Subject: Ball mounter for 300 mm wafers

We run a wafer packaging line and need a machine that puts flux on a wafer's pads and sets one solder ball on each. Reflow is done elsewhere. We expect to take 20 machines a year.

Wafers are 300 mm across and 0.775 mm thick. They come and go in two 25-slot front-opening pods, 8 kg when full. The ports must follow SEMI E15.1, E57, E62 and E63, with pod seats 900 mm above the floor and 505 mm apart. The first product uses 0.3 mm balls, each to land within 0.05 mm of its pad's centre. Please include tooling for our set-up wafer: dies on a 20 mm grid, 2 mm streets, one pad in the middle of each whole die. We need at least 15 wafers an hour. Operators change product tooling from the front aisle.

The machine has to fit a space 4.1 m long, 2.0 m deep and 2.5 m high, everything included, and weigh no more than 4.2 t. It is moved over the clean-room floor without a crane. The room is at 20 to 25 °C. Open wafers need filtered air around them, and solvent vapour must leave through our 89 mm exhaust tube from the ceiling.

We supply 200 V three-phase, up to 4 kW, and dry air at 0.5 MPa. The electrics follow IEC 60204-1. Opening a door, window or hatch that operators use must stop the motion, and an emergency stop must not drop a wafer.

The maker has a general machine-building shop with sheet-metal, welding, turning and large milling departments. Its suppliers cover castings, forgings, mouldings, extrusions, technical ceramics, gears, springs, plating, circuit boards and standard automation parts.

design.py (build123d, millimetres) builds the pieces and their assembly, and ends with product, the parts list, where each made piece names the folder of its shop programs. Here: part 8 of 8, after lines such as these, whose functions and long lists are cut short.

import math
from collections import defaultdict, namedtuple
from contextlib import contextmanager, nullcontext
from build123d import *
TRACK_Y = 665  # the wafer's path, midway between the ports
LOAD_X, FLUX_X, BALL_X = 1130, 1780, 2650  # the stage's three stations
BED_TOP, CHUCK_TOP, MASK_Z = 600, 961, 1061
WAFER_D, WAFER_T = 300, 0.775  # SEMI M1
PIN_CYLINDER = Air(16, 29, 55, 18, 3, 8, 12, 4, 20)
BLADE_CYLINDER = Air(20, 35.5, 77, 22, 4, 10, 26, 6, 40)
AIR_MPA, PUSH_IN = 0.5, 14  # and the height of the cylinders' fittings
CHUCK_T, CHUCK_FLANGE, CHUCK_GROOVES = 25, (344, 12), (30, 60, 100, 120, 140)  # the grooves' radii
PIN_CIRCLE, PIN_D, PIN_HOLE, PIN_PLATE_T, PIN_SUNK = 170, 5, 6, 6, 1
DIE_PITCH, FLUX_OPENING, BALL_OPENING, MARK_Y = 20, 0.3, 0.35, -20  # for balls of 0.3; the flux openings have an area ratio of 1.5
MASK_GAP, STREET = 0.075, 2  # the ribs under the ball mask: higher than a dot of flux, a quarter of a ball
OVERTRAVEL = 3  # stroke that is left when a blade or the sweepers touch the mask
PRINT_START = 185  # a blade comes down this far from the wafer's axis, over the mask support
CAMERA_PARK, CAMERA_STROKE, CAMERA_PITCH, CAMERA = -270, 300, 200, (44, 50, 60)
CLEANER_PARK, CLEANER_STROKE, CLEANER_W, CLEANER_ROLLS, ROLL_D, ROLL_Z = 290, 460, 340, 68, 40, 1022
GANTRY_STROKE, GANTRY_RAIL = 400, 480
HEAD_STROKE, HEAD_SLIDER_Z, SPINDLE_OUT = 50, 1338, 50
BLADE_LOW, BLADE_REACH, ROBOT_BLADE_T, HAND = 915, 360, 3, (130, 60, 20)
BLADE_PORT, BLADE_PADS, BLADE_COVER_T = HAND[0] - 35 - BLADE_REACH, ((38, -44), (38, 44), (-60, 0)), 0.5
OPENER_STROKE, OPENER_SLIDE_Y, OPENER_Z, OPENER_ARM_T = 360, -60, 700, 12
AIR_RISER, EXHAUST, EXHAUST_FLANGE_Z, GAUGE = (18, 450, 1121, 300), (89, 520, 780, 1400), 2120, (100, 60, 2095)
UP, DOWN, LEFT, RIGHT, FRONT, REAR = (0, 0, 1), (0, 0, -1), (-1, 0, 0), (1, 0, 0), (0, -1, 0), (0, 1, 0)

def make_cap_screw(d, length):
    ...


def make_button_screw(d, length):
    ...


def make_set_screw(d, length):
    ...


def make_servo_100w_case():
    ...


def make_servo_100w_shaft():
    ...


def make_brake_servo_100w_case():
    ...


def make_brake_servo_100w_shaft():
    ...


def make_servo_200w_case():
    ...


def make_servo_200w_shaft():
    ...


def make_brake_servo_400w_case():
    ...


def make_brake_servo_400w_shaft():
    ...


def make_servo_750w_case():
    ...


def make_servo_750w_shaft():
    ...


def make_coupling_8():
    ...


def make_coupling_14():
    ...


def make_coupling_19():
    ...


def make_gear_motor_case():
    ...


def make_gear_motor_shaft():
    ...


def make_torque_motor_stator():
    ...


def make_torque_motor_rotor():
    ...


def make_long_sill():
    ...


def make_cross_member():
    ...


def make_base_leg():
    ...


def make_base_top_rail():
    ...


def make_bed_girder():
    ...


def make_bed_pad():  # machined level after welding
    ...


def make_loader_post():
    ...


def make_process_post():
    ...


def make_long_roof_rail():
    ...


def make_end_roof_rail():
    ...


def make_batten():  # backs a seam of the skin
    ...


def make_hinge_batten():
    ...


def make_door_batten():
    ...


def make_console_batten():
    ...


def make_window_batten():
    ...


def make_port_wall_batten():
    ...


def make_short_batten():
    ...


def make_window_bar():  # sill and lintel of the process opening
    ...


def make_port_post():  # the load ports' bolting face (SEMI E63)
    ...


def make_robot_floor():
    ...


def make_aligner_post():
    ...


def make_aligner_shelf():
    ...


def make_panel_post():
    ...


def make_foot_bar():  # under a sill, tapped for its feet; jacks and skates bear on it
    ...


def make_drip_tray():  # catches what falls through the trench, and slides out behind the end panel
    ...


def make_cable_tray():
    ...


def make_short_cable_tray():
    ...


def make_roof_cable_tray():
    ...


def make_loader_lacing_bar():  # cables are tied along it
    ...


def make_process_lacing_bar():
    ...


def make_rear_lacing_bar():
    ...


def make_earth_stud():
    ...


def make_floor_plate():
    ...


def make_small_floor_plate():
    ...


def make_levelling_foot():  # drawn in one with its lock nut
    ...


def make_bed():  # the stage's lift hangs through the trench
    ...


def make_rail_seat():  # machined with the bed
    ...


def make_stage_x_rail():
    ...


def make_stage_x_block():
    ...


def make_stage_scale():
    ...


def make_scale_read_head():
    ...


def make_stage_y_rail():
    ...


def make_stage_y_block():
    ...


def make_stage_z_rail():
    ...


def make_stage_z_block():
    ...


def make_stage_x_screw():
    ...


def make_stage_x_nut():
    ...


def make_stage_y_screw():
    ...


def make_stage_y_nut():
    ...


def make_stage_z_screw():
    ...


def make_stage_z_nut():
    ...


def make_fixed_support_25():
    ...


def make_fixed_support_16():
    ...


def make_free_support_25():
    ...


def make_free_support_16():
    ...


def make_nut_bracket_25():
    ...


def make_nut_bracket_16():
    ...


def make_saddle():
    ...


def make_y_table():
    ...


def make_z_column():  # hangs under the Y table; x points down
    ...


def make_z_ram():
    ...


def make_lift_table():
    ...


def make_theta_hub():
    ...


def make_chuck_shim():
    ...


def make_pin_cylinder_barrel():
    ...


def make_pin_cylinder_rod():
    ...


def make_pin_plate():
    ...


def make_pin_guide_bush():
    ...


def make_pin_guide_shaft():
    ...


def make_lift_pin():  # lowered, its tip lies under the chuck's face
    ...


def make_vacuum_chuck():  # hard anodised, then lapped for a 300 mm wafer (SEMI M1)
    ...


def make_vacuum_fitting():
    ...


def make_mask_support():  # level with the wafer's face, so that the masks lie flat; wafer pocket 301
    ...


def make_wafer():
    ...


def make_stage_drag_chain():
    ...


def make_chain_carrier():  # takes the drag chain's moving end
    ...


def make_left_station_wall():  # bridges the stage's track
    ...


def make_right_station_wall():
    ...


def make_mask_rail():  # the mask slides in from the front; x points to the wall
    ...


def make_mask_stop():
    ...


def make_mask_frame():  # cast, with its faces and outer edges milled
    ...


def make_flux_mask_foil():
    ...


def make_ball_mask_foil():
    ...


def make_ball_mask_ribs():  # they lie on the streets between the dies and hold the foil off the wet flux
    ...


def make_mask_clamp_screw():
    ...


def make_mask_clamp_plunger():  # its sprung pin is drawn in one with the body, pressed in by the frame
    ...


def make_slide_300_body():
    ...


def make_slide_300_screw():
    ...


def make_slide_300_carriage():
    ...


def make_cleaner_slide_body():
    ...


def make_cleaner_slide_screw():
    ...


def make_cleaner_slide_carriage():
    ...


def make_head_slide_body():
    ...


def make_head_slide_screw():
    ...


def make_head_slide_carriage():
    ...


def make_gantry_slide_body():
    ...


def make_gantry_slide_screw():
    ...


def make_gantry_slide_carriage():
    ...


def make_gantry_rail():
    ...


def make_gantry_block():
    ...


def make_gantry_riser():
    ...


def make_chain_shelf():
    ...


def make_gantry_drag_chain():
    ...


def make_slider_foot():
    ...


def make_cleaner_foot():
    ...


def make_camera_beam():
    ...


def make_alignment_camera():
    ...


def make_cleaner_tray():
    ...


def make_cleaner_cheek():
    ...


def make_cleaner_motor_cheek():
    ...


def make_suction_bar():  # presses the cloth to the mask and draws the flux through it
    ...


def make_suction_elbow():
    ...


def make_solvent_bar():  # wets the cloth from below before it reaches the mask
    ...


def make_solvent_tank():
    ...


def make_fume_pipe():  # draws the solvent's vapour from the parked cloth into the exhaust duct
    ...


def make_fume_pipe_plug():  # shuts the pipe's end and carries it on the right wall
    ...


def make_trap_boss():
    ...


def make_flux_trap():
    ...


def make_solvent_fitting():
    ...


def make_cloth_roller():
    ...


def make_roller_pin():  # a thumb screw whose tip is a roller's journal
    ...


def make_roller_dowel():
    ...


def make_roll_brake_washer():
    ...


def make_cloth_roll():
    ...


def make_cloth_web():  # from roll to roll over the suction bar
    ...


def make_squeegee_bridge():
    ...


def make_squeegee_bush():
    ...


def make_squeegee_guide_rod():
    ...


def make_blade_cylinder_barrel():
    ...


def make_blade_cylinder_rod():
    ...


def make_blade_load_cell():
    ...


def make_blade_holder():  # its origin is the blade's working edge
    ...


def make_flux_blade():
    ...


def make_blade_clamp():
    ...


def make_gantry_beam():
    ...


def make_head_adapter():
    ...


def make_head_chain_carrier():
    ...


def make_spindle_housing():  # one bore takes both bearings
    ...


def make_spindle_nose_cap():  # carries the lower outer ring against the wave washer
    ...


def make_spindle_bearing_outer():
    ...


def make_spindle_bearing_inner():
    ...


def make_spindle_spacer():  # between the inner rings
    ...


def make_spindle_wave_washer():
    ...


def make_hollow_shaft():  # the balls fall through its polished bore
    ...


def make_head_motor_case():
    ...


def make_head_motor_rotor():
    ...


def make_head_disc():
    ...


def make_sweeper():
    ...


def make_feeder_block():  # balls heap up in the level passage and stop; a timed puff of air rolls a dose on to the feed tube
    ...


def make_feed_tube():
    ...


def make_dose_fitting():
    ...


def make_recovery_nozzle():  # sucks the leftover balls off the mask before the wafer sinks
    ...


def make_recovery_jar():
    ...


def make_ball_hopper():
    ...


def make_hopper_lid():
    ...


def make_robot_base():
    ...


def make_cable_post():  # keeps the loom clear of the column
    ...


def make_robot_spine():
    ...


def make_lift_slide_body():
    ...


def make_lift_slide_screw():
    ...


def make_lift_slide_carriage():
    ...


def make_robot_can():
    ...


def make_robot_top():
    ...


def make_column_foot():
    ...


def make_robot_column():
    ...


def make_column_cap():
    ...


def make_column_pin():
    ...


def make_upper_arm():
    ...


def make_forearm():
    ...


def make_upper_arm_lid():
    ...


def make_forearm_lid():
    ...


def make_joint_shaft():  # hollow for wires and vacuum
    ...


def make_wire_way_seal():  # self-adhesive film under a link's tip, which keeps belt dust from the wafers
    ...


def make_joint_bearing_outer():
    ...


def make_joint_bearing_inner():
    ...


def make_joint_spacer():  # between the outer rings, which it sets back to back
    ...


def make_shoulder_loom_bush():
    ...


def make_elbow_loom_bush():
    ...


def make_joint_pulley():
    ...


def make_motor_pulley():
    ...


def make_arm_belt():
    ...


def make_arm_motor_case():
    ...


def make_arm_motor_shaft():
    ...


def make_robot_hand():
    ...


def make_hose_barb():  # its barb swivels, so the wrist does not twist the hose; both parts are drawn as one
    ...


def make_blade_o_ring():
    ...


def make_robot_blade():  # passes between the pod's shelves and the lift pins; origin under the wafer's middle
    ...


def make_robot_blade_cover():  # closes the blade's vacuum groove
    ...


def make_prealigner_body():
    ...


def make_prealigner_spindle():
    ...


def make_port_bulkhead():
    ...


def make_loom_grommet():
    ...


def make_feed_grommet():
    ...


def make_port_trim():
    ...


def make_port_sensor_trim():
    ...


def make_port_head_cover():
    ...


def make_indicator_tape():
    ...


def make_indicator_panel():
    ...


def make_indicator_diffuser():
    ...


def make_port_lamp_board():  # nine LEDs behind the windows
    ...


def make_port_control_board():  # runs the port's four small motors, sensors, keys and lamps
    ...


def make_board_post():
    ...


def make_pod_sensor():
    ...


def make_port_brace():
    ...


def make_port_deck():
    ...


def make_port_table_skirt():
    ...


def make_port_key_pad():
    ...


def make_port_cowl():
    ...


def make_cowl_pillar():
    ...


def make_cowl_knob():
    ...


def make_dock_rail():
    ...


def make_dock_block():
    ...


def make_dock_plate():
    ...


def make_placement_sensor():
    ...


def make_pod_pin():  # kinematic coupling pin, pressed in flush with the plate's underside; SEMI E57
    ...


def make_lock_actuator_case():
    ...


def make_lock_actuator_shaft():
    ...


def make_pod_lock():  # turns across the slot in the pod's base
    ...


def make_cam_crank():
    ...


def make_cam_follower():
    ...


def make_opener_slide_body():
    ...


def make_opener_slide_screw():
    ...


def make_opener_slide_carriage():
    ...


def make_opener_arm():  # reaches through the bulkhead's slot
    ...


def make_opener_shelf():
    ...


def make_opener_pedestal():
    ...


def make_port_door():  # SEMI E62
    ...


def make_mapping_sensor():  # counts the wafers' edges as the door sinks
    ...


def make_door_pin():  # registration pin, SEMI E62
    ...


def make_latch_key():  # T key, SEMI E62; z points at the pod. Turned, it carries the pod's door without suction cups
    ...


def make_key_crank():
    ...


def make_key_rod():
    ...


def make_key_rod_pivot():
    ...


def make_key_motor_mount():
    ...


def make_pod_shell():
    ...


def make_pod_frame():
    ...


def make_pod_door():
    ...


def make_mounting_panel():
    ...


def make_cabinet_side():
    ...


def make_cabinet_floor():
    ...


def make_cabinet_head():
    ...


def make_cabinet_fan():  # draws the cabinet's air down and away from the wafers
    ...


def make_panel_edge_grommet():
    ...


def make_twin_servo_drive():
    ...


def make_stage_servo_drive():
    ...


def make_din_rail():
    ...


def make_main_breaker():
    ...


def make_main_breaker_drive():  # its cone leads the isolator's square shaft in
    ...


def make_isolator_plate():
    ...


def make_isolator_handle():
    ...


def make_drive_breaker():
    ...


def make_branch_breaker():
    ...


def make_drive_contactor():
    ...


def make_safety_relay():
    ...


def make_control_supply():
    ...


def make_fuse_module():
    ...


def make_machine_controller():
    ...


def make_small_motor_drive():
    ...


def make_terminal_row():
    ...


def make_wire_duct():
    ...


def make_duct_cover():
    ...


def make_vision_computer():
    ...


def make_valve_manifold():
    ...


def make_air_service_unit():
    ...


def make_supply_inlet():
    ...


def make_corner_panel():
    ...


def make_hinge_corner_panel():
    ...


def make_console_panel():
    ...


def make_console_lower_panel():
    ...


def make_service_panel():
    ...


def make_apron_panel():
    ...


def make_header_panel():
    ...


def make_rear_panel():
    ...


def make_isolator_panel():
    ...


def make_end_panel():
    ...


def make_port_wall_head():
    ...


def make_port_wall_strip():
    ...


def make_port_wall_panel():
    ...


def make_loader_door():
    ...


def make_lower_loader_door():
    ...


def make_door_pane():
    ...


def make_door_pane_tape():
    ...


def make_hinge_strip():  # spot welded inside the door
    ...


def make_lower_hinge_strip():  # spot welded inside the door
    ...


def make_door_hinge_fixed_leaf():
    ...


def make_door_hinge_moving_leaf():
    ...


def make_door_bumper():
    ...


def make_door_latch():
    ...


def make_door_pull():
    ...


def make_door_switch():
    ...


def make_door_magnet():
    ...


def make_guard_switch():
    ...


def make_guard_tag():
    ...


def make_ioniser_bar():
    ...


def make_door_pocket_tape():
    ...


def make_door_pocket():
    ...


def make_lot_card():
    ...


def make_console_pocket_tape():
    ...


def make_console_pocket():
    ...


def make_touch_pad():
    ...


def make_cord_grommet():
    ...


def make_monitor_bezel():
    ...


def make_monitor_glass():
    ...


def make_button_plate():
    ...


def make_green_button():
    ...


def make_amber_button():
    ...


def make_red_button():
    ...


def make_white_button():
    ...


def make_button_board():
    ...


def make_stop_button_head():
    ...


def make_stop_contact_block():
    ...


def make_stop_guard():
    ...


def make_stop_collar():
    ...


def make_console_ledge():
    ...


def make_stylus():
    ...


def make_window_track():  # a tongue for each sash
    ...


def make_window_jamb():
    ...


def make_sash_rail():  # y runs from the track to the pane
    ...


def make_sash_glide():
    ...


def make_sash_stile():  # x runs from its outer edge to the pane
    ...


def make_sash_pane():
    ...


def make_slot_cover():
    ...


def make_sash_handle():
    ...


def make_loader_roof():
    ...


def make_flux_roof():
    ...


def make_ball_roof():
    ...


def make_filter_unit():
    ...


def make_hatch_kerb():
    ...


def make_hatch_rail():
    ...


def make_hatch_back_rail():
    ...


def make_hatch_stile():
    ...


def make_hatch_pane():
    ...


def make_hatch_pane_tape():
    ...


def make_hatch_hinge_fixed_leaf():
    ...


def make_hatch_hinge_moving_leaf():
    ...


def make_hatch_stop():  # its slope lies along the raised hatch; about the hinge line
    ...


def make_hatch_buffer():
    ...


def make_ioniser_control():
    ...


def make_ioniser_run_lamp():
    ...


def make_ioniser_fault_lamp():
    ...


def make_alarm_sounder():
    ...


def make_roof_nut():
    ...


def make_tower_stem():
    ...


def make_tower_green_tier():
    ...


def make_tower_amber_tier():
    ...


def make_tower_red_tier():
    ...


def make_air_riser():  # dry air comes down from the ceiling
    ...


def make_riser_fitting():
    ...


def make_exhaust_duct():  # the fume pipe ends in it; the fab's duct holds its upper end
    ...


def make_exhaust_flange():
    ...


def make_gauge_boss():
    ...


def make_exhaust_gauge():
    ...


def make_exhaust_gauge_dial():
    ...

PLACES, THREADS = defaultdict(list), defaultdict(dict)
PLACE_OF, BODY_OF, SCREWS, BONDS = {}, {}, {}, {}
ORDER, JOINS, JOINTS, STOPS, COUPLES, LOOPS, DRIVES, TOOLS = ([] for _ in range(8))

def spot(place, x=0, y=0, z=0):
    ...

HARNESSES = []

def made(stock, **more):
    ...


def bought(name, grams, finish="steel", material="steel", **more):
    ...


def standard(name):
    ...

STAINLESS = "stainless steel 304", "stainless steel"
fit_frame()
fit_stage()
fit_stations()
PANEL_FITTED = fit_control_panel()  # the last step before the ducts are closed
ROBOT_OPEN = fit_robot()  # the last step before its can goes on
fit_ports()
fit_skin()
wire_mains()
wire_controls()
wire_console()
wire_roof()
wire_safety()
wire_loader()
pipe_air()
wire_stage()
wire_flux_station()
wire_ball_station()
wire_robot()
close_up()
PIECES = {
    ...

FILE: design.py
    "Riser fitting": bought("push-in fitting M14x1.5 for hose 8", 40, "stainless steel", "stainless steel"),
    "Exhaust duct": made(("stainless steel 304", "#dfe1f2 paint")),
    "Exhaust flange": made(STAINLESS),
    "Gauge boss": made(("stainless steel 304", "#dfe1f2 paint")),
    "Exhaust gauge": bought("differential pressure gauge 100, 0 to 500 Pa, stem M10 x 1", 450, "#7d82a6 paint", "aluminium"),
    "Exhaust gauge dial": bought("differential pressure gauge 100, 0 to 500 Pa, stem M10 x 1", 15, "white plastic", "acrylic"),
}


def copies(name, shape):
    return [place * shape for place in PLACES[name]]


def bill():
    """PIECES with each one's folder and threads, and the screws."""
    norms = {"Cap": "ISO4762", "Button": "ISO7380", "Set": "ISO4026"}
    pieces = {name: dict(entry) for name, entry in PIECES.items()}
    for name, entry in pieces.items():
        if "bought" not in entry:
            entry["folder"] = name.lower().replace(" ", "_")
        if THREADS.get(name):
            entry["threads"] = list(THREADS[name].values())
    return pieces | {name: standard(f"{norms[head]} M{d}x{length}") for name, (head, d, length) in SCREWS.items()}


def bodies():
    members = defaultdict(list)
    for copy, body in BODY_OF.items():
        members[body].append(copy)
    return dict(members)


if __name__ == "__main__":
    assembly = Compound(children=[
        *copies("Long sill", make_long_sill()),  # Long sill
        *copies("Cross member", make_cross_member()),  # Cross member
        *copies("Robot floor", make_robot_floor()),  # Robot floor
        *copies("Foot bar", make_foot_bar()),  # Foot bar
        *copies("Drip tray", make_drip_tray()),  # Drip tray
        *copies("Cable tray", make_cable_tray()),  # Cable tray
        *copies("Short cable tray", make_short_cable_tray()),  # Short cable tray
        *copies("Roof cable tray", make_roof_cable_tray()),  # Roof cable tray
        *copies("Loader lacing bar", make_loader_lacing_bar()),  # Loader lacing bar
        *copies("Process lacing bar", make_process_lacing_bar()),  # Process lacing bar
        *copies("Rear lacing bar", make_rear_lacing_bar()),  # Rear lacing bar
        *copies("Earth stud", make_earth_stud()),  # Earth stud
        *copies("Base leg", make_base_leg()),  # Base leg
        *copies("Base top rail", make_base_top_rail()),  # Base top rail
        *copies("Bed girder", make_bed_girder()),  # Bed girder
        *copies("Bed pad", make_bed_pad()),  # Bed pad
        *copies("Panel post", make_panel_post()),  # Panel post
        *copies("Aligner post", make_aligner_post()),  # Aligner post
        *copies("Aligner shelf", make_aligner_shelf()),  # Aligner shelf
        *copies("Loader post", make_loader_post()),  # Loader post
        *copies("Process post", make_process_post()),  # Process post
        *copies("Long roof rail", make_long_roof_rail()),  # Long roof rail
        *copies("End roof rail", make_end_roof_rail()),  # End roof rail
        *copies("Hinge batten", make_hinge_batten()),  # Hinge batten
        *copies("Door batten", make_door_batten()),  # Door batten
        *copies("Console batten", make_console_batten()),  # Console batten
        *copies("Window batten", make_window_batten()),  # Window batten
        *copies("Port wall batten", make_port_wall_batten()),  # Port wall batten
        *copies("Batten", make_batten()),  # Batten
        *copies("Short batten", make_short_batten()),  # Short batten
        *copies("Port post", make_port_post()),  # Port post
        *copies("Window bar", make_window_bar()),  # Window bar
        *copies("Levelling foot", make_levelling_foot()),  # Levelling foot
        *copies("Small floor plate", make_small_floor_plate()),  # Small floor plate
        *copies("Floor plate", make_floor_plate()),  # Floor plate
        *copies("Bed", make_bed()),  # Bed
        *copies("Rail seat", make_rail_seat()),  # Rail seat
        *copies("Stage X rail", make_stage_x_rail()),  # Stage X rail
        *copies("Stage X block", make_stage_x_block()),  # Stage X block
        *copies("Stage scale", make_stage_scale()),  # Stage scale
        *copies("Scale read head", make_scale_read_head()),  # Scale read head
        *copies("Stage X screw", make_stage_x_screw()),  # Stage X screw
        *copies("Stage X nut", make_stage_x_nut()),  # Stage X nut
        *copies("Nut bracket 25", make_nut_bracket_25()),  # Nut bracket 25
        *copies("Fixed support 25", make_fixed_support_25()),  # Fixed support 25
        *copies("Free support 25", make_free_support_25()),  # Free support 25
        *copies("Coupling 19", make_coupling_19()),  # Coupling 19
        *copies("Servo 750W case", make_servo_750w_case()),  # Servo 750W case
        *copies("Servo 750W shaft", make_servo_750w_shaft()),  # Servo 750W shaft
        *copies("Stage drag chain", make_stage_drag_chain()),  # Stage drag chain
        *copies("Saddle", make_saddle()),  # Saddle
        *copies("Chain carrier", make_chain_carrier()),  # Chain carrier
        *copies("Stage Y rail", make_stage_y_rail()),  # Stage Y rail
        *copies("Stage Y block", make_stage_y_block()),  # Stage Y block
        *copies("Stage Y screw", make_stage_y_screw()),  # Stage Y screw
        *copies("Stage Y nut", make_stage_y_nut()),  # Stage Y nut
        *copies("Nut bracket 16", make_nut_bracket_16()),  # Nut bracket 16
        *copies("Fixed support 16", make_fixed_support_16()),  # Fixed support 16
        *copies("Free support 16", make_free_support_16()),  # Free support 16
        *copies("Coupling 14", make_coupling_14()),  # Coupling 14
        *copies("Servo 200W case", make_servo_200w_case()),  # Servo 200W case
        *copies("Servo 200W shaft", make_servo_200w_shaft()),  # Servo 200W shaft
        *copies("Z column", make_z_column()),  # Z column
        *copies("Stage Z rail", make_stage_z_rail()),  # Stage Z rail
        *copies("Stage Z block", make_stage_z_block()),  # Stage Z block
        *copies("Stage Z screw", make_stage_z_screw()),  # Stage Z screw
        *copies("Stage Z nut", make_stage_z_nut()),  # Stage Z nut
        *copies("Brake servo 400W case", make_brake_servo_400w_case()),  # Brake servo 400W case
        *copies("Brake servo 400W shaft", make_brake_servo_400w_shaft()),  # Brake servo 400W shaft
        *copies("Z ram", make_z_ram()),  # Z ram
        *copies("Y table", make_y_table()),  # Y table
        *copies("Lift table", make_lift_table()),  # Lift table
        *copies("Torque motor stator", make_torque_motor_stator()),  # Torque motor stator
        *copies("Torque motor rotor", make_torque_motor_rotor()),  # Torque motor rotor
        *copies("Theta hub", make_theta_hub()),  # Theta hub
        *copies("Chuck shim", make_chuck_shim()),  # Chuck shim
        *copies("Pin cylinder barrel", make_pin_cylinder_barrel()),  # Pin cylinder barrel
        *copies("Pin cylinder rod", make_pin_cylinder_rod()),  # Pin cylinder rod
        *copies("Pin plate", make_pin_plate()),  # Pin plate
        *copies("Pin guide bush", make_pin_guide_bush()),  # Pin guide bush
        *copies("Pin guide shaft", make_pin_guide_shaft()),  # Pin guide shaft
        *copies("Lift pin", make_lift_pin()),  # Lift pin
        *copies("Vacuum chuck", make_vacuum_chuck()),  # Vacuum chuck
        *copies("Vacuum fitting", make_vacuum_fitting()),  # Vacuum fitting
        *copies("Mask support", make_mask_support()),  # Mask support
        *copies("Wafer", make_wafer()),  # Wafer
        *copies("Left station wall", make_left_station_wall()),  # Left station wall
        *copies("Mask rail", make_mask_rail()),  # Mask rail
        *copies("Mask stop", make_mask_stop()),  # Mask stop
        *copies("Right station wall", make_right_station_wall()),  # Right station wall
        *copies("Slide 300 body", make_slide_300_body()),  # Slide 300 body
        *copies("Slide 300 screw", make_slide_300_screw()),  # Slide 300 screw
        *copies("Slide 300 carriage", make_slide_300_carriage()),  # Slide 300 carriage
        *copies("Coupling 8", make_coupling_8()),  # Coupling 8
        *copies("Servo 100W case", make_servo_100w_case()),  # Servo 100W case
        *copies("Servo 100W shaft", make_servo_100w_shaft()),  # Servo 100W shaft
        *copies("Camera beam", make_camera_beam()),  # Camera beam
        *copies("Slider foot", make_slider_foot()),  # Slider foot
        *copies("Cleaner foot", make_cleaner_foot()),  # Cleaner foot
        *copies("Alignment camera", make_alignment_camera()),  # Alignment camera
        *copies("Flux mask foil", make_flux_mask_foil()),  # Flux mask foil
        *copies("Mask frame", make_mask_frame()),  # Mask frame
        *copies("Mask clamp screw", make_mask_clamp_screw()),  # Mask clamp screw
        *copies("Mask clamp plunger", make_mask_clamp_plunger()),  # Mask clamp plunger
        *copies("Gantry slide body", make_gantry_slide_body()),  # Gantry slide body
        *copies("Gantry slide screw", make_gantry_slide_screw()),  # Gantry slide screw
        *copies("Gantry slide carriage", make_gantry_slide_carriage()),  # Gantry slide carriage
        *copies("Gantry rail", make_gantry_rail()),  # Gantry rail
        *copies("Gantry block", make_gantry_block()),  # Gantry block
        *copies("Gantry riser", make_gantry_riser()),  # Gantry riser
        *copies("Chain shelf", make_chain_shelf()),  # Chain shelf
        *copies("Gantry drag chain", make_gantry_drag_chain()),  # Gantry drag chain
        *copies("Cleaner slide body", make_cleaner_slide_body()),  # Cleaner slide body
        *copies("Cleaner slide screw", make_cleaner_slide_screw()),  # Cleaner slide screw
        *copies("Cleaner slide carriage", make_cleaner_slide_carriage()),  # Cleaner slide carriage
        *copies("Cleaner tray", make_cleaner_tray()),  # Cleaner tray
        *copies("Cleaner cheek", make_cleaner_cheek()),  # Cleaner cheek
        *copies("Cleaner motor cheek", make_cleaner_motor_cheek()),  # Cleaner motor cheek
        *copies("Suction bar", make_suction_bar()),  # Suction bar
        *copies("Suction elbow", make_suction_elbow()),  # Suction elbow
        *copies("Solvent bar", make_solvent_bar()),  # Solvent bar
        *copies("Solvent tank", make_solvent_tank()),  # Solvent tank
        *copies("Fume pipe", make_fume_pipe()),  # Fume pipe
        *copies("Fume pipe plug", make_fume_pipe_plug()),  # Fume pipe plug
        *copies("Trap boss", make_trap_boss()),  # Trap boss
        *copies("Flux trap", make_flux_trap()),  # Flux trap
        *copies("Solvent fitting", make_solvent_fitting()),  # Solvent fitting
        *copies("Cloth roller", make_cloth_roller()),  # Cloth roller
        *copies("Roller pin", make_roller_pin()),  # Roller pin
        *copies("Roller dowel", make_roller_dowel()),  # Roller dowel
        *copies("Roll brake washer", make_roll_brake_washer()),  # Roll brake washer
        *copies("Cloth roll", make_cloth_roll()),  # Cloth roll
        *copies("Cloth web", make_cloth_web()),  # Cloth web
        *copies("Gear motor case", make_gear_motor_case()),  # Gear motor case
        *copies("Gear motor shaft", make_gear_motor_shaft()),  # Gear motor shaft
        *copies("Squeegee bridge", make_squeegee_bridge()),  # Squeegee bridge
        *copies("Squeegee bush", make_squeegee_bush()),  # Squeegee bush
        *copies("Blade cylinder barrel", make_blade_cylinder_barrel()),  # Blade cylinder barrel
        *copies("Blade cylinder rod", make_blade_cylinder_rod()),  # Blade cylinder rod
        *copies("Blade load cell", make_blade_load_cell()),  # Blade load cell
        *copies("Blade holder", make_blade_holder()),  # Blade holder
        *copies("Squeegee guide rod", make_squeegee_guide_rod()),  # Squeegee guide rod
        *copies("Flux blade", make_flux_blade()),  # Flux blade
        *copies("Blade clamp", make_blade_clamp()),  # Blade clamp
        *copies("Ball mask foil", make_ball_mask_foil()),  # Ball mask foil
        *copies("Ball mask ribs", make_ball_mask_ribs()),  # Ball mask ribs
        *copies("Gantry beam", make_gantry_beam()),  # Gantry beam
        *copies("Head adapter", make_head_adapter()),  # Head adapter
        *copies("Head chain carrier", make_head_chain_carrier()),  # Head chain carrier
        *copies("Head slide body", make_head_slide_body()),  # Head slide body
        *copies("Head slide screw", make_head_slide_screw()),  # Head slide screw
        *copies("Head slide carriage", make_head_slide_carriage()),  # Head slide carriage
        *copies("Brake servo 100W case", make_brake_servo_100w_case()),  # Brake servo 100W case
        *copies("Brake servo 100W shaft", make_brake_servo_100w_shaft()),  # Brake servo 100W shaft
        *copies("Spindle housing", make_spindle_housing()),  # Spindle housing
        *copies("Spindle nose cap", make_spindle_nose_cap()),  # Spindle nose cap
        *copies("Spindle bearing outer", make_spindle_bearing_outer()),  # Spindle bearing outer
        *copies("Spindle bearing inner", make_spindle_bearing_inner()),  # Spindle bearing inner
        *copies("Spindle spacer", make_spindle_spacer()),  # Spindle spacer
        *copies("Spindle wave washer", make_spindle_wave_washer()),  # Spindle wave washer
        *copies("Hollow shaft", make_hollow_shaft()),  # Hollow shaft
        *copies("Head motor case", make_head_motor_case()),  # Head motor case
        *copies("Head motor rotor", make_head_motor_rotor()),  # Head motor rotor
        *copies("Head disc", make_head_disc()),  # Head disc
        *copies("Sweeper", make_sweeper()),  # Sweeper
        *copies("Feeder block", make_feeder_block()),  # Feeder block
        *copies("Feed tube", make_feed_tube()),  # Feed tube
        *copies("Dose fitting", make_dose_fitting()),  # Dose fitting
        *copies("Recovery nozzle", make_recovery_nozzle()),  # Recovery nozzle
        *copies("Recovery jar", make_recovery_jar()),  # Recovery jar
        *copies("Ball hopper", make_ball_hopper()),  # Ball hopper
        *copies("Hopper lid", make_hopper_lid()),  # Hopper lid
        *copies("Robot base", make_robot_base()),  # Robot base
        *copies("Cable post", make_cable_post()),  # Cable post
        *copies("Robot spine", make_robot_spine()),  # Robot spine
        *copies("Column cap", make_column_cap()),  # Column cap
        *copies("Column pin", make_column_pin()),  # Column pin
        *copies("Robot column", make_robot_column()),  # Robot column
        *copies("Lift slide body", make_lift_slide_body()),  # Lift slide body
        *copies("Lift slide screw", make_lift_slide_screw()),  # Lift slide screw
        *copies("Lift slide carriage", make_lift_slide_carriage()),  # Lift slide carriage
        *copies("Column foot", make_column_foot()),  # Column foot
        *copies("Robot can", make_robot_can()),  # Robot can
        *copies("Robot top", make_robot_top()),  # Robot top
        *copies("Upper arm", make_upper_arm()),  # Upper arm
        *copies("Joint bearing outer", make_joint_bearing_outer()),  # Joint bearing outer
        *copies("Joint bearing inner", make_joint_bearing_inner()),  # Joint bearing inner
        *copies("Joint spacer", make_joint_spacer()),  # Joint spacer
        *copies("Wire way seal", make_wire_way_seal()),  # Wire way seal
        *copies("Shoulder loom bush", make_shoulder_loom_bush()),  # Shoulder loom bush
        *copies("Elbow loom bush", make_elbow_loom_bush()),  # Elbow loom bush
        *copies("Joint shaft", make_joint_shaft()),  # Joint shaft
        *copies("Arm motor case", make_arm_motor_case()),  # Arm motor case
        *copies("Arm motor shaft", make_arm_motor_shaft()),  # Arm motor shaft
        *copies("Motor pulley", make_motor_pulley()),  # Motor pulley
        *copies("Joint pulley", make_joint_pulley()),  # Joint pulley
        *copies("Arm belt", make_arm_belt()),  # Arm belt
        *copies("Upper arm lid", make_upper_arm_lid()),  # Upper arm lid
        *copies("Forearm", make_forearm()),  # Forearm
        *copies("Forearm lid", make_forearm_lid()),  # Forearm lid
        *copies("Robot hand", make_robot_hand()),  # Robot hand
        *copies("Hose barb", make_hose_barb()),  # Hose barb
        *copies("Blade O-ring", make_blade_o_ring()),  # Blade O-ring
        *copies("Robot blade", make_robot_blade()),  # Robot blade
        *copies("Robot blade cover", make_robot_blade_cover()),  # Robot blade cover
        *copies("Prealigner body", make_prealigner_body()),  # Prealigner body
        *copies("Prealigner spindle", make_prealigner_spindle()),  # Prealigner spindle
        *copies("Port wall strip", make_port_wall_strip()),  # Port wall strip
        *copies("Port wall panel", make_port_wall_panel()),  # Port wall panel
        *copies("Port bulkhead", make_port_bulkhead()),  # Port bulkhead
        *copies("Loom grommet", make_loom_grommet()),  # Loom grommet
        *copies("Feed grommet", make_feed_grommet()),  # Feed grommet
        *copies("Opener slide body", make_opener_slide_body()),  # Opener slide body
        *copies("Opener slide screw", make_opener_slide_screw()),  # Opener slide screw
        *copies("Opener slide carriage", make_opener_slide_carriage()),  # Opener slide carriage
        *copies("Opener arm", make_opener_arm()),  # Opener arm
        *copies("Opener shelf", make_opener_shelf()),  # Opener shelf
        *copies("Dock rail", make_dock_rail()),  # Dock rail
        *copies("Dock block", make_dock_block()),  # Dock block
        *copies("Cam crank", make_cam_crank()),  # Cam crank
        *copies("Cam follower", make_cam_follower()),  # Cam follower
        *copies("Port door", make_port_door()),  # Port door
        *copies("Mapping sensor", make_mapping_sensor()),  # Mapping sensor
        *copies("Door pin", make_door_pin()),  # Door pin
        *copies("Latch key", make_latch_key()),  # Latch key
        *copies("Key crank", make_key_crank()),  # Key crank
        *copies("Key rod", make_key_rod()),  # Key rod
        *copies("Key rod pivot", make_key_rod_pivot()),  # Key rod pivot
        *copies("Key motor mount", make_key_motor_mount()),  # Key motor mount
        *copies("Opener pedestal", make_opener_pedestal()),  # Opener pedestal
        *copies("Port brace", make_port_brace()),  # Port brace
        *copies("Port deck", make_port_deck()),  # Port deck
        *copies("Dock plate", make_dock_plate()),  # Dock plate
        *copies("Placement sensor", make_placement_sensor()),  # Placement sensor
        *copies("Lock actuator case", make_lock_actuator_case()),  # Lock actuator case
        *copies("Lock actuator shaft", make_lock_actuator_shaft()),  # Lock actuator shaft
        *copies("Pod lock", make_pod_lock()),  # Pod lock
        *copies("Pod pin", make_pod_pin()),  # Pod pin
        *copies("Cowl pillar", make_cowl_pillar()),  # Cowl pillar
        *copies("Port trim", make_port_trim()),  # Port trim
        *copies("Port sensor trim", make_port_sensor_trim()),  # Port sensor trim
        *copies("Pod sensor", make_pod_sensor()),  # Pod sensor
        *copies("Port cowl", make_port_cowl()),  # Port cowl
        *copies("Cowl knob", make_cowl_knob()),  # Cowl knob
        *copies("Port table skirt", make_port_table_skirt()),  # Port table skirt
        *copies("Port key pad", make_port_key_pad()),  # Port key pad
        *copies("Port lamp board", make_port_lamp_board()),  # Port lamp board
        *copies("Port control board", make_port_control_board()),  # Port control board
        *copies("Board post", make_board_post()),  # Board post
        *copies("Port head cover", make_port_head_cover()),  # Port head cover
        *copies("Indicator panel", make_indicator_panel()),  # Indicator panel
        *copies("Indicator tape", make_indicator_tape()),  # Indicator tape
        *copies("Indicator diffuser", make_indicator_diffuser()),  # Indicator diffuser
        *copies("Pod shell", make_pod_shell()),  # Pod shell
        *copies("Pod frame", make_pod_frame()),  # Pod frame
        *copies("Pod door", make_pod_door()),  # Pod door
        *copies("Mounting panel", make_mounting_panel()),  # Mounting panel

        *copies("Cabinet side", make_cabinet_side()),  # Cabinet side
        *copies("Cabinet floor", make_cabinet_floor()),  # Cabinet floor
        *copies("Cabinet head", make_cabinet_head()),  # Cabinet head
        *copies("Cabinet fan", make_cabinet_fan()),  # Cabinet fan
        *copies("Panel edge grommet", make_panel_edge_grommet()),  # Panel edge grommet
        *copies("Stage servo drive", make_stage_servo_drive()),  # Stage servo drive
        *copies("Twin servo drive", make_twin_servo_drive()),  # Twin servo drive
        *copies("Wire duct", make_wire_duct()),  # Wire duct
        *copies("Duct cover", make_duct_cover()),  # Duct cover
        *copies("Supply inlet", make_supply_inlet()),  # Supply inlet
        *copies("Vision computer", make_vision_computer()),  # Vision computer
        *copies("Valve manifold", make_valve_manifold()),  # Valve manifold
        *copies("Air service unit", make_air_service_unit()),  # Air service unit
        *copies("DIN rail", make_din_rail()),  # DIN rail
        *copies("Main breaker", make_main_breaker()),  # Main breaker
        *copies("Main breaker drive", make_main_breaker_drive()),  # Main breaker drive
        *copies("Isolator plate", make_isolator_plate()),  # Isolator plate
        *copies("Isolator handle", make_isolator_handle()),  # Isolator handle
        *copies("Drive breaker", make_drive_breaker()),  # Drive breaker
        *copies("Branch breaker", make_branch_breaker()),  # Branch breaker
        *copies("Drive contactor", make_drive_contactor()),  # Drive contactor
        *copies("Control supply", make_control_supply()),  # Control supply
        *copies("Fuse module", make_fuse_module()),  # Fuse module
        *copies("Safety relay", make_safety_relay()),  # Safety relay
        *copies("Machine controller", make_machine_controller()),  # Machine controller
        *copies("Small motor drive", make_small_motor_drive()),  # Small motor drive
        *copies("Terminal row", make_terminal_row()),  # Terminal row
        *copies("Guard switch", make_guard_switch()),  # Guard switch
        *copies("Loader roof", make_loader_roof()),  # Loader roof
        *copies("Exhaust duct", make_exhaust_duct()),  # Exhaust duct
        *copies("Exhaust flange", make_exhaust_flange()),  # Exhaust flange
        *copies("Gauge boss", make_gauge_boss()),  # Gauge boss
        *copies("Exhaust gauge", make_exhaust_gauge()),  # Exhaust gauge
        *copies("Exhaust gauge dial", make_exhaust_gauge_dial()),  # Exhaust gauge dial
        *copies("Tower stem", make_tower_stem()),  # Tower stem
        *copies("Roof nut", make_roof_nut()),  # Roof nut
        *copies("Tower green tier", make_tower_green_tier()),  # Tower green tier
        *copies("Tower amber tier", make_tower_amber_tier()),  # Tower amber tier
        *copies("Tower red tier", make_tower_red_tier()),  # Tower red tier
        *copies("Filter unit", make_filter_unit()),  # Filter unit
        *copies("Flux roof", make_flux_roof()),  # Flux roof
        *copies("Air riser", make_air_riser()),  # Air riser
        *copies("Riser fitting", make_riser_fitting()),  # Riser fitting
        *copies("Ioniser control", make_ioniser_control()),  # Ioniser control
        *copies("Ioniser run lamp", make_ioniser_run_lamp()),  # Ioniser run lamp
        *copies("Ioniser fault lamp", make_ioniser_fault_lamp()),  # Ioniser fault lamp
        *copies("Alarm sounder", make_alarm_sounder()),  # Alarm sounder
        *copies("Ball roof", make_ball_roof()),  # Ball roof
        *copies("Hatch kerb", make_hatch_kerb()),  # Hatch kerb
        *copies("Ioniser bar", make_ioniser_bar()),  # Ioniser bar
        *copies("Hatch stop", make_hatch_stop()),  # Hatch stop
        *copies("Hatch buffer", make_hatch_buffer()),  # Hatch buffer
        *copies("Hatch stile", make_hatch_stile()),  # Hatch stile
        *copies("Hatch back rail", make_hatch_back_rail()),  # Hatch back rail
        *copies("Hatch rail", make_hatch_rail()),  # Hatch rail
        *copies("Hatch pane", make_hatch_pane()),  # Hatch pane
        *copies("Hatch pane tape", make_hatch_pane_tape()),  # Hatch pane tape
        *copies("Guard tag", make_guard_tag()),  # Guard tag
        *copies("Hatch hinge fixed leaf", make_hatch_hinge_fixed_leaf()),  # Hatch hinge fixed leaf
        *copies("Hatch hinge moving leaf", make_hatch_hinge_moving_leaf()),  # Hatch hinge moving leaf
        *copies("Corner panel", make_corner_panel()),  # Corner panel
        *copies("Hinge corner panel", make_hinge_corner_panel()),  # Hinge corner panel
        *copies("Rear panel", make_rear_panel()),  # Rear panel
        *copies("Isolator panel", make_isolator_panel()),  # Isolator panel
        *copies("End panel", make_end_panel()),  # End panel
        *copies("Port wall head", make_port_wall_head()),  # Port wall head
        *copies("Stop guard", make_stop_guard()),  # Stop guard
        *copies("Stop button head", make_stop_button_head()),  # Stop button head
        *copies("Stop contact block", make_stop_contact_block()),  # Stop contact block
        *copies("Service panel", make_service_panel()),  # Service panel
        *copies("Console lower panel", make_console_lower_panel()),  # Console lower panel
        *copies("Console panel", make_console_panel()),  # Console panel
        *copies("Console ledge", make_console_ledge()),  # Console ledge
        *copies("Monitor bezel", make_monitor_bezel()),  # Monitor bezel
        *copies("Monitor glass", make_monitor_glass()),  # Monitor glass
        *copies("Button plate", make_button_plate()),  # Button plate
        *copies("Green button", make_green_button()),  # Green button
        *copies("Amber button", make_amber_button()),  # Amber button
        *copies("Red button", make_red_button()),  # Red button
        *copies("White button", make_white_button()),  # White button
        *copies("Button board", make_button_board()),  # Button board
        *copies("Stop collar", make_stop_collar()),  # Stop collar
        *copies("Console pocket", make_console_pocket()),  # Console pocket
        *copies("Console pocket tape", make_console_pocket_tape()),  # Console pocket tape
        *copies("Touch pad", make_touch_pad()),  # Touch pad
        *copies("Cord grommet", make_cord_grommet()),  # Cord grommet
        *copies("Stylus", make_stylus()),  # Stylus
        *copies("Apron panel", make_apron_panel()),  # Apron panel
        *copies("Header panel", make_header_panel()),  # Header panel
        *copies("Window track", make_window_track()),  # Window track
        *copies("Sash pane", make_sash_pane()),  # Sash pane
        *copies("Sash stile", make_sash_stile()),  # Sash stile
        *copies("Sash rail", make_sash_rail()),  # Sash rail
        *copies("Sash glide", make_sash_glide()),  # Sash glide
        *copies("Slot cover", make_slot_cover()),  # Slot cover
        *copies("Sash handle", make_sash_handle()),  # Sash handle
        *copies("Window jamb", make_window_jamb()),  # Window jamb
        *copies("Door switch", make_door_switch()),  # Door switch
        *copies("Loader door", make_loader_door()),  # Loader door
        *copies("Hinge strip", make_hinge_strip()),  # Hinge strip
        *copies("Lower hinge strip", make_lower_hinge_strip()),  # Lower hinge strip
        *copies("Door latch", make_door_latch()),  # Door latch
        *copies("Door magnet", make_door_magnet()),  # Door magnet
        *copies("Door pane", make_door_pane()),  # Door pane
        *copies("Door pane tape", make_door_pane_tape()),  # Door pane tape
        *copies("Door pocket", make_door_pocket()),  # Door pocket
        *copies("Door pocket tape", make_door_pocket_tape()),  # Door pocket tape
        *copies("Lot card", make_lot_card()),  # Lot card
        *copies("Door hinge fixed leaf", make_door_hinge_fixed_leaf()),  # Door hinge fixed leaf
        *copies("Door hinge moving leaf", make_door_hinge_moving_leaf()),  # Door hinge moving leaf
        *copies("Door bumper", make_door_bumper()),  # Door bumper
        *copies("Lower loader door", make_lower_loader_door()),  # Lower loader door
        *copies("Door pull", make_door_pull()),  # Door pull
        *copies("Button screw M3x8", make_button_screw(3, 8)),  # Button screw M3x8
        *copies("Button screw M4x8 with nylon patch", make_button_screw(4, 8)),  # Button screw M4x8 with nylon patch
        *copies("Button screw M4x10 with nylon patch", make_button_screw(4, 10)),  # Button screw M4x10 with nylon patch
        *copies("Button screw M5x8 with nylon patch", make_button_screw(5, 8)),  # Button screw M5x8 with nylon patch
        *copies("Button screw M5x12 with nylon patch", make_button_screw(5, 12)),  # Button screw M5x12 with nylon patch
        *copies("Cap screw M3x10", make_cap_screw(3, 10)),  # Cap screw M3x10
        *copies("Cap screw M3x16", make_cap_screw(3, 16)),  # Cap screw M3x16
        *copies("Cap screw M3x55", make_cap_screw(3, 55)),  # Cap screw M3x55
        *copies("Cap screw M4x8 with nylon patch", make_cap_screw(4, 8)),  # Cap screw M4x8 with nylon patch
        *copies("Cap screw M4x10 with nylon patch", make_cap_screw(4, 10)),  # Cap screw M4x10 with nylon patch
        *copies("Cap screw M4x12", make_cap_screw(4, 12)),  # Cap screw M4x12
        *copies("Cap screw M4x16", make_cap_screw(4, 16)),  # Cap screw M4x16
        *copies("Cap screw M4x25", make_cap_screw(4, 25)),  # Cap screw M4x25
        *copies("Cap screw M4x50", make_cap_screw(4, 50)),  # Cap screw M4x50
        *copies("Cap screw M4x80", make_cap_screw(4, 80)),  # Cap screw M4x80
        *copies("Cap screw M5x12 with nylon patch", make_cap_screw(5, 12)),  # Cap screw M5x12 with nylon patch
        *copies("Cap screw M5x16", make_cap_screw(5, 16)),  # Cap screw M5x16
        *copies("Cap screw M5x20", make_cap_screw(5, 20)),  # Cap screw M5x20
        *copies("Cap screw M5x40", make_cap_screw(5, 40)),  # Cap screw M5x40
        *copies("Cap screw M5x60", make_cap_screw(5, 60)),  # Cap screw M5x60
        *copies("Cap screw M6x20", make_cap_screw(6, 20)),  # Cap screw M6x20
        *copies("Cap screw M6x25", make_cap_screw(6, 25)),  # Cap screw M6x25
        *copies("Cap screw M6x30", make_cap_screw(6, 30)),  # Cap screw M6x30
        *copies("Cap screw M8x25", make_cap_screw(8, 25)),  # Cap screw M8x25
        *copies("Cap screw M8x30", make_cap_screw(8, 30)),  # Cap screw M8x30
        *copies("Cap screw M12x55", make_cap_screw(12, 55)),  # Cap screw M12x55
        *copies("Set screw M3x3", make_set_screw(3, 3)),  # Set screw M3x3
        *copies("Set screw M4x6", make_set_screw(4, 6)),  # Set screw M4x6
        *copies("Set screw M5x5", make_set_screw(5, 5)),  # Set screw M5x5
    ])
    assert len(assembly.children) == len(BODY_OF), "a piece that is placed has no line above"

    to_marks, to_mask = MARK_Y - spot(PLACE_OF["Alignment camera-1"], y=CAMERA[1] / 2)[1] + TRACK_Y, MASK_Z - WAFER_T - CHUCK_TOP
    to_print = TRACK_Y + PRINT_START - spot(PLACE_OF["Blade holder-1"])[1]
    product = {
        "name": "Wafer micro ball mounter, 300 mm",
        "yearly": 20,
        "pieces": bill(),
        "bodies": bodies(),
        "joins": JOINS,
        "joints": JOINTS,
        "stops": STOPS,
        "loops": LOOPS,
        "couples": COUPLES,
        "drives": DRIVES,
        "tools": TOOLS,
        "order": ORDER,
        # Supply: 200 V three-phase from the fab through inlet, main breaker (20 A, with its padlockable handle on the rear skin), drive breaker (13 A) and two contactors to the servo drives.
        # Branches: 200 V 6 A to both filter units; 200 V 6 A to the control supply, whose 24 V 20 A the fuse module shares out.
        # Stage servo drive: stage X. The twin servo drives take the pairs of SERVO_AXES, each motor by one screened cable for power, encoder and brake.
        # Air: 5 bar from the riser through the service unit to the manifold, which serves three cylinders, the ball dose, the solvent pump and the cleaner's ejector.
        # Vacuum for chuck, robot, prealigner and ball recovery comes from ejectors whose air is not dumped.
        # Fuse channels: 1 small motors 5 A; 2 controller 3 A (0.25 mm2 at the least; its 0.14 mm2 cores hang on its 0.5 A sensor supply); 3 safety 2 A;
        # 4 ports and prealigner 6 A (0.5 mm2); 5 servo logic and brakes 5 A; 6 computer 4 A; 7 monitor 2 A; 8 cabinet fan 1 A.
        # Small motor drive, 24 V: elbow, wrist, cloth take-up and head spin. Each port's board runs its cams, keys and pod lock.
        # Controller, 24 V: both port boards, valves, prealigner, stage scale, sensors, load cells, buttons, lamps, ioniser, tower and sounder.
        # Safety relay: both stop buttons and the six switches of doors, windows and hatches, in two channels. The drives brake at once; 0.2 s later it drops
        # their safe torque off, both contactors, the air, and channels 1 and 4, which feed every 24 V motor.
        # Earth: from the inlet to terminal row, panel, frame and the 0 V of the control supply; a second lead of 10 mm2; straps to both loader doors; bonds to chuck and ball head; the masks by their plated frames and rails.
        "harnesses": HARNESSES,
        "show": [
            {"move": {"port 1 pod lock": 90, "port 2 pod lock": 90, "port 1 dock cam": -180, "port 2 dock cam": -180, "left window": 950, "loader door": 100}, "seconds": 0.8},
            {"move": {"port 1 key": -90, "port 2 opener cam": -180, "lift pins": PIN_CYLINDER.stroke - PIN_SUNK}, "seconds": 0.4},
            {"move": {"port 2 elevator": -OPENER_STROKE, "robot shoulder": -65.6, "robot elbow": 131.2, "robot wrist": -65.6}, "seconds": 0.6},
            {"move": {"robot shoulder": 0, "robot elbow": 0, "robot wrist": 0}, "seconds": 0.4},
            {"move": {"lift pins": 0, "robot lift": 150}, "seconds": 0.2},
            {"move": {"stage X": FLUX_X - LOAD_X, "flux cameras": to_marks, "prealigner": 360}, "seconds": 0.6},
            {"move": {"flux cameras": 0, "stage Y": 2, "stage theta": 1, "squeegee Y": to_print}, "seconds": 0.3},
            {"move": {"stage Z": to_mask}, "seconds": 0.2},
            {"move": {"rear blade": BLADE_CYLINDER.stroke - OVERTRAVEL}, "seconds": 0.2},
            {"move": {"squeegee Y": -GANTRY_STROKE}, "seconds": 0.6},
            {"move": {"stage Z": 0, "rear blade": 0}, "seconds": 0.3},
            {"move": {"stage X": BALL_X - LOAD_X, "left window": 0, "right window": 950, "cleaner": -CLEANER_STROKE, "cloth take-up": 120, "cloth supply": 120, "ball cameras": to_marks}, "seconds": 0.7},
            {"move": {"ball cameras": 0}, "seconds": 0.3},
            {"move": {"stage Z": to_mask - MASK_GAP, "head Z": OVERTRAVEL - HEAD_STROKE, "head Y": -100, "head X": 80}, "seconds": 0.4},
            {"move": {"head spin": 360, "head X": 350, "head Y": -220}, "seconds": 0.6},
            {"move": {"head spin": 720, "head X": 80, "head Y": -340}, "seconds": 0.6},
        ],
        "spec": {
            "grams": 3700000,
            "size": [3690, 1810, 2220],
            "wafer": WAFER_D,
            "volts": 200,
            "watts": 3000,
            "bar": 10 * AIR_MPA,
            "flows": [{"of": "air", "bar": 10 * AIR_MPA, "in": spot(PLACE_OF["Air riser-1"], z=AIR_RISER[1] - 2), "out": spot(PLACE_OF["Riser fitting-1"], z=-26), "bore": 5},
                      {"of": "vacuum", "in": spot(PLACE_OF["Vacuum chuck-1"], 0, CHUCK_GROOVES[3], CHUCK_T - 2), "out": spot(PLACE_OF["Vacuum fitting-1"], z=14), "bore": 2},
                      {"of": "vacuum", "in": spot(PLACE_OF["Robot blade-1"], *BLADE_PADS[0], ROBOT_BLADE_T - 1), "out": spot(PLACE_OF["Hose barb-1"], z=6), "bore": 0.8}],
            "mates": [["Vacuum chuck-1", "wafer chuck 300"], *[[f"Port door-{k}", "port door"] for k in (1, 2)],
                      *[[f"Dock plate-{k}", "load port", spot(seat), list(UP)] for k, seat in enumerate(PLACES["Dock plate"], 1)]],
        },
    }
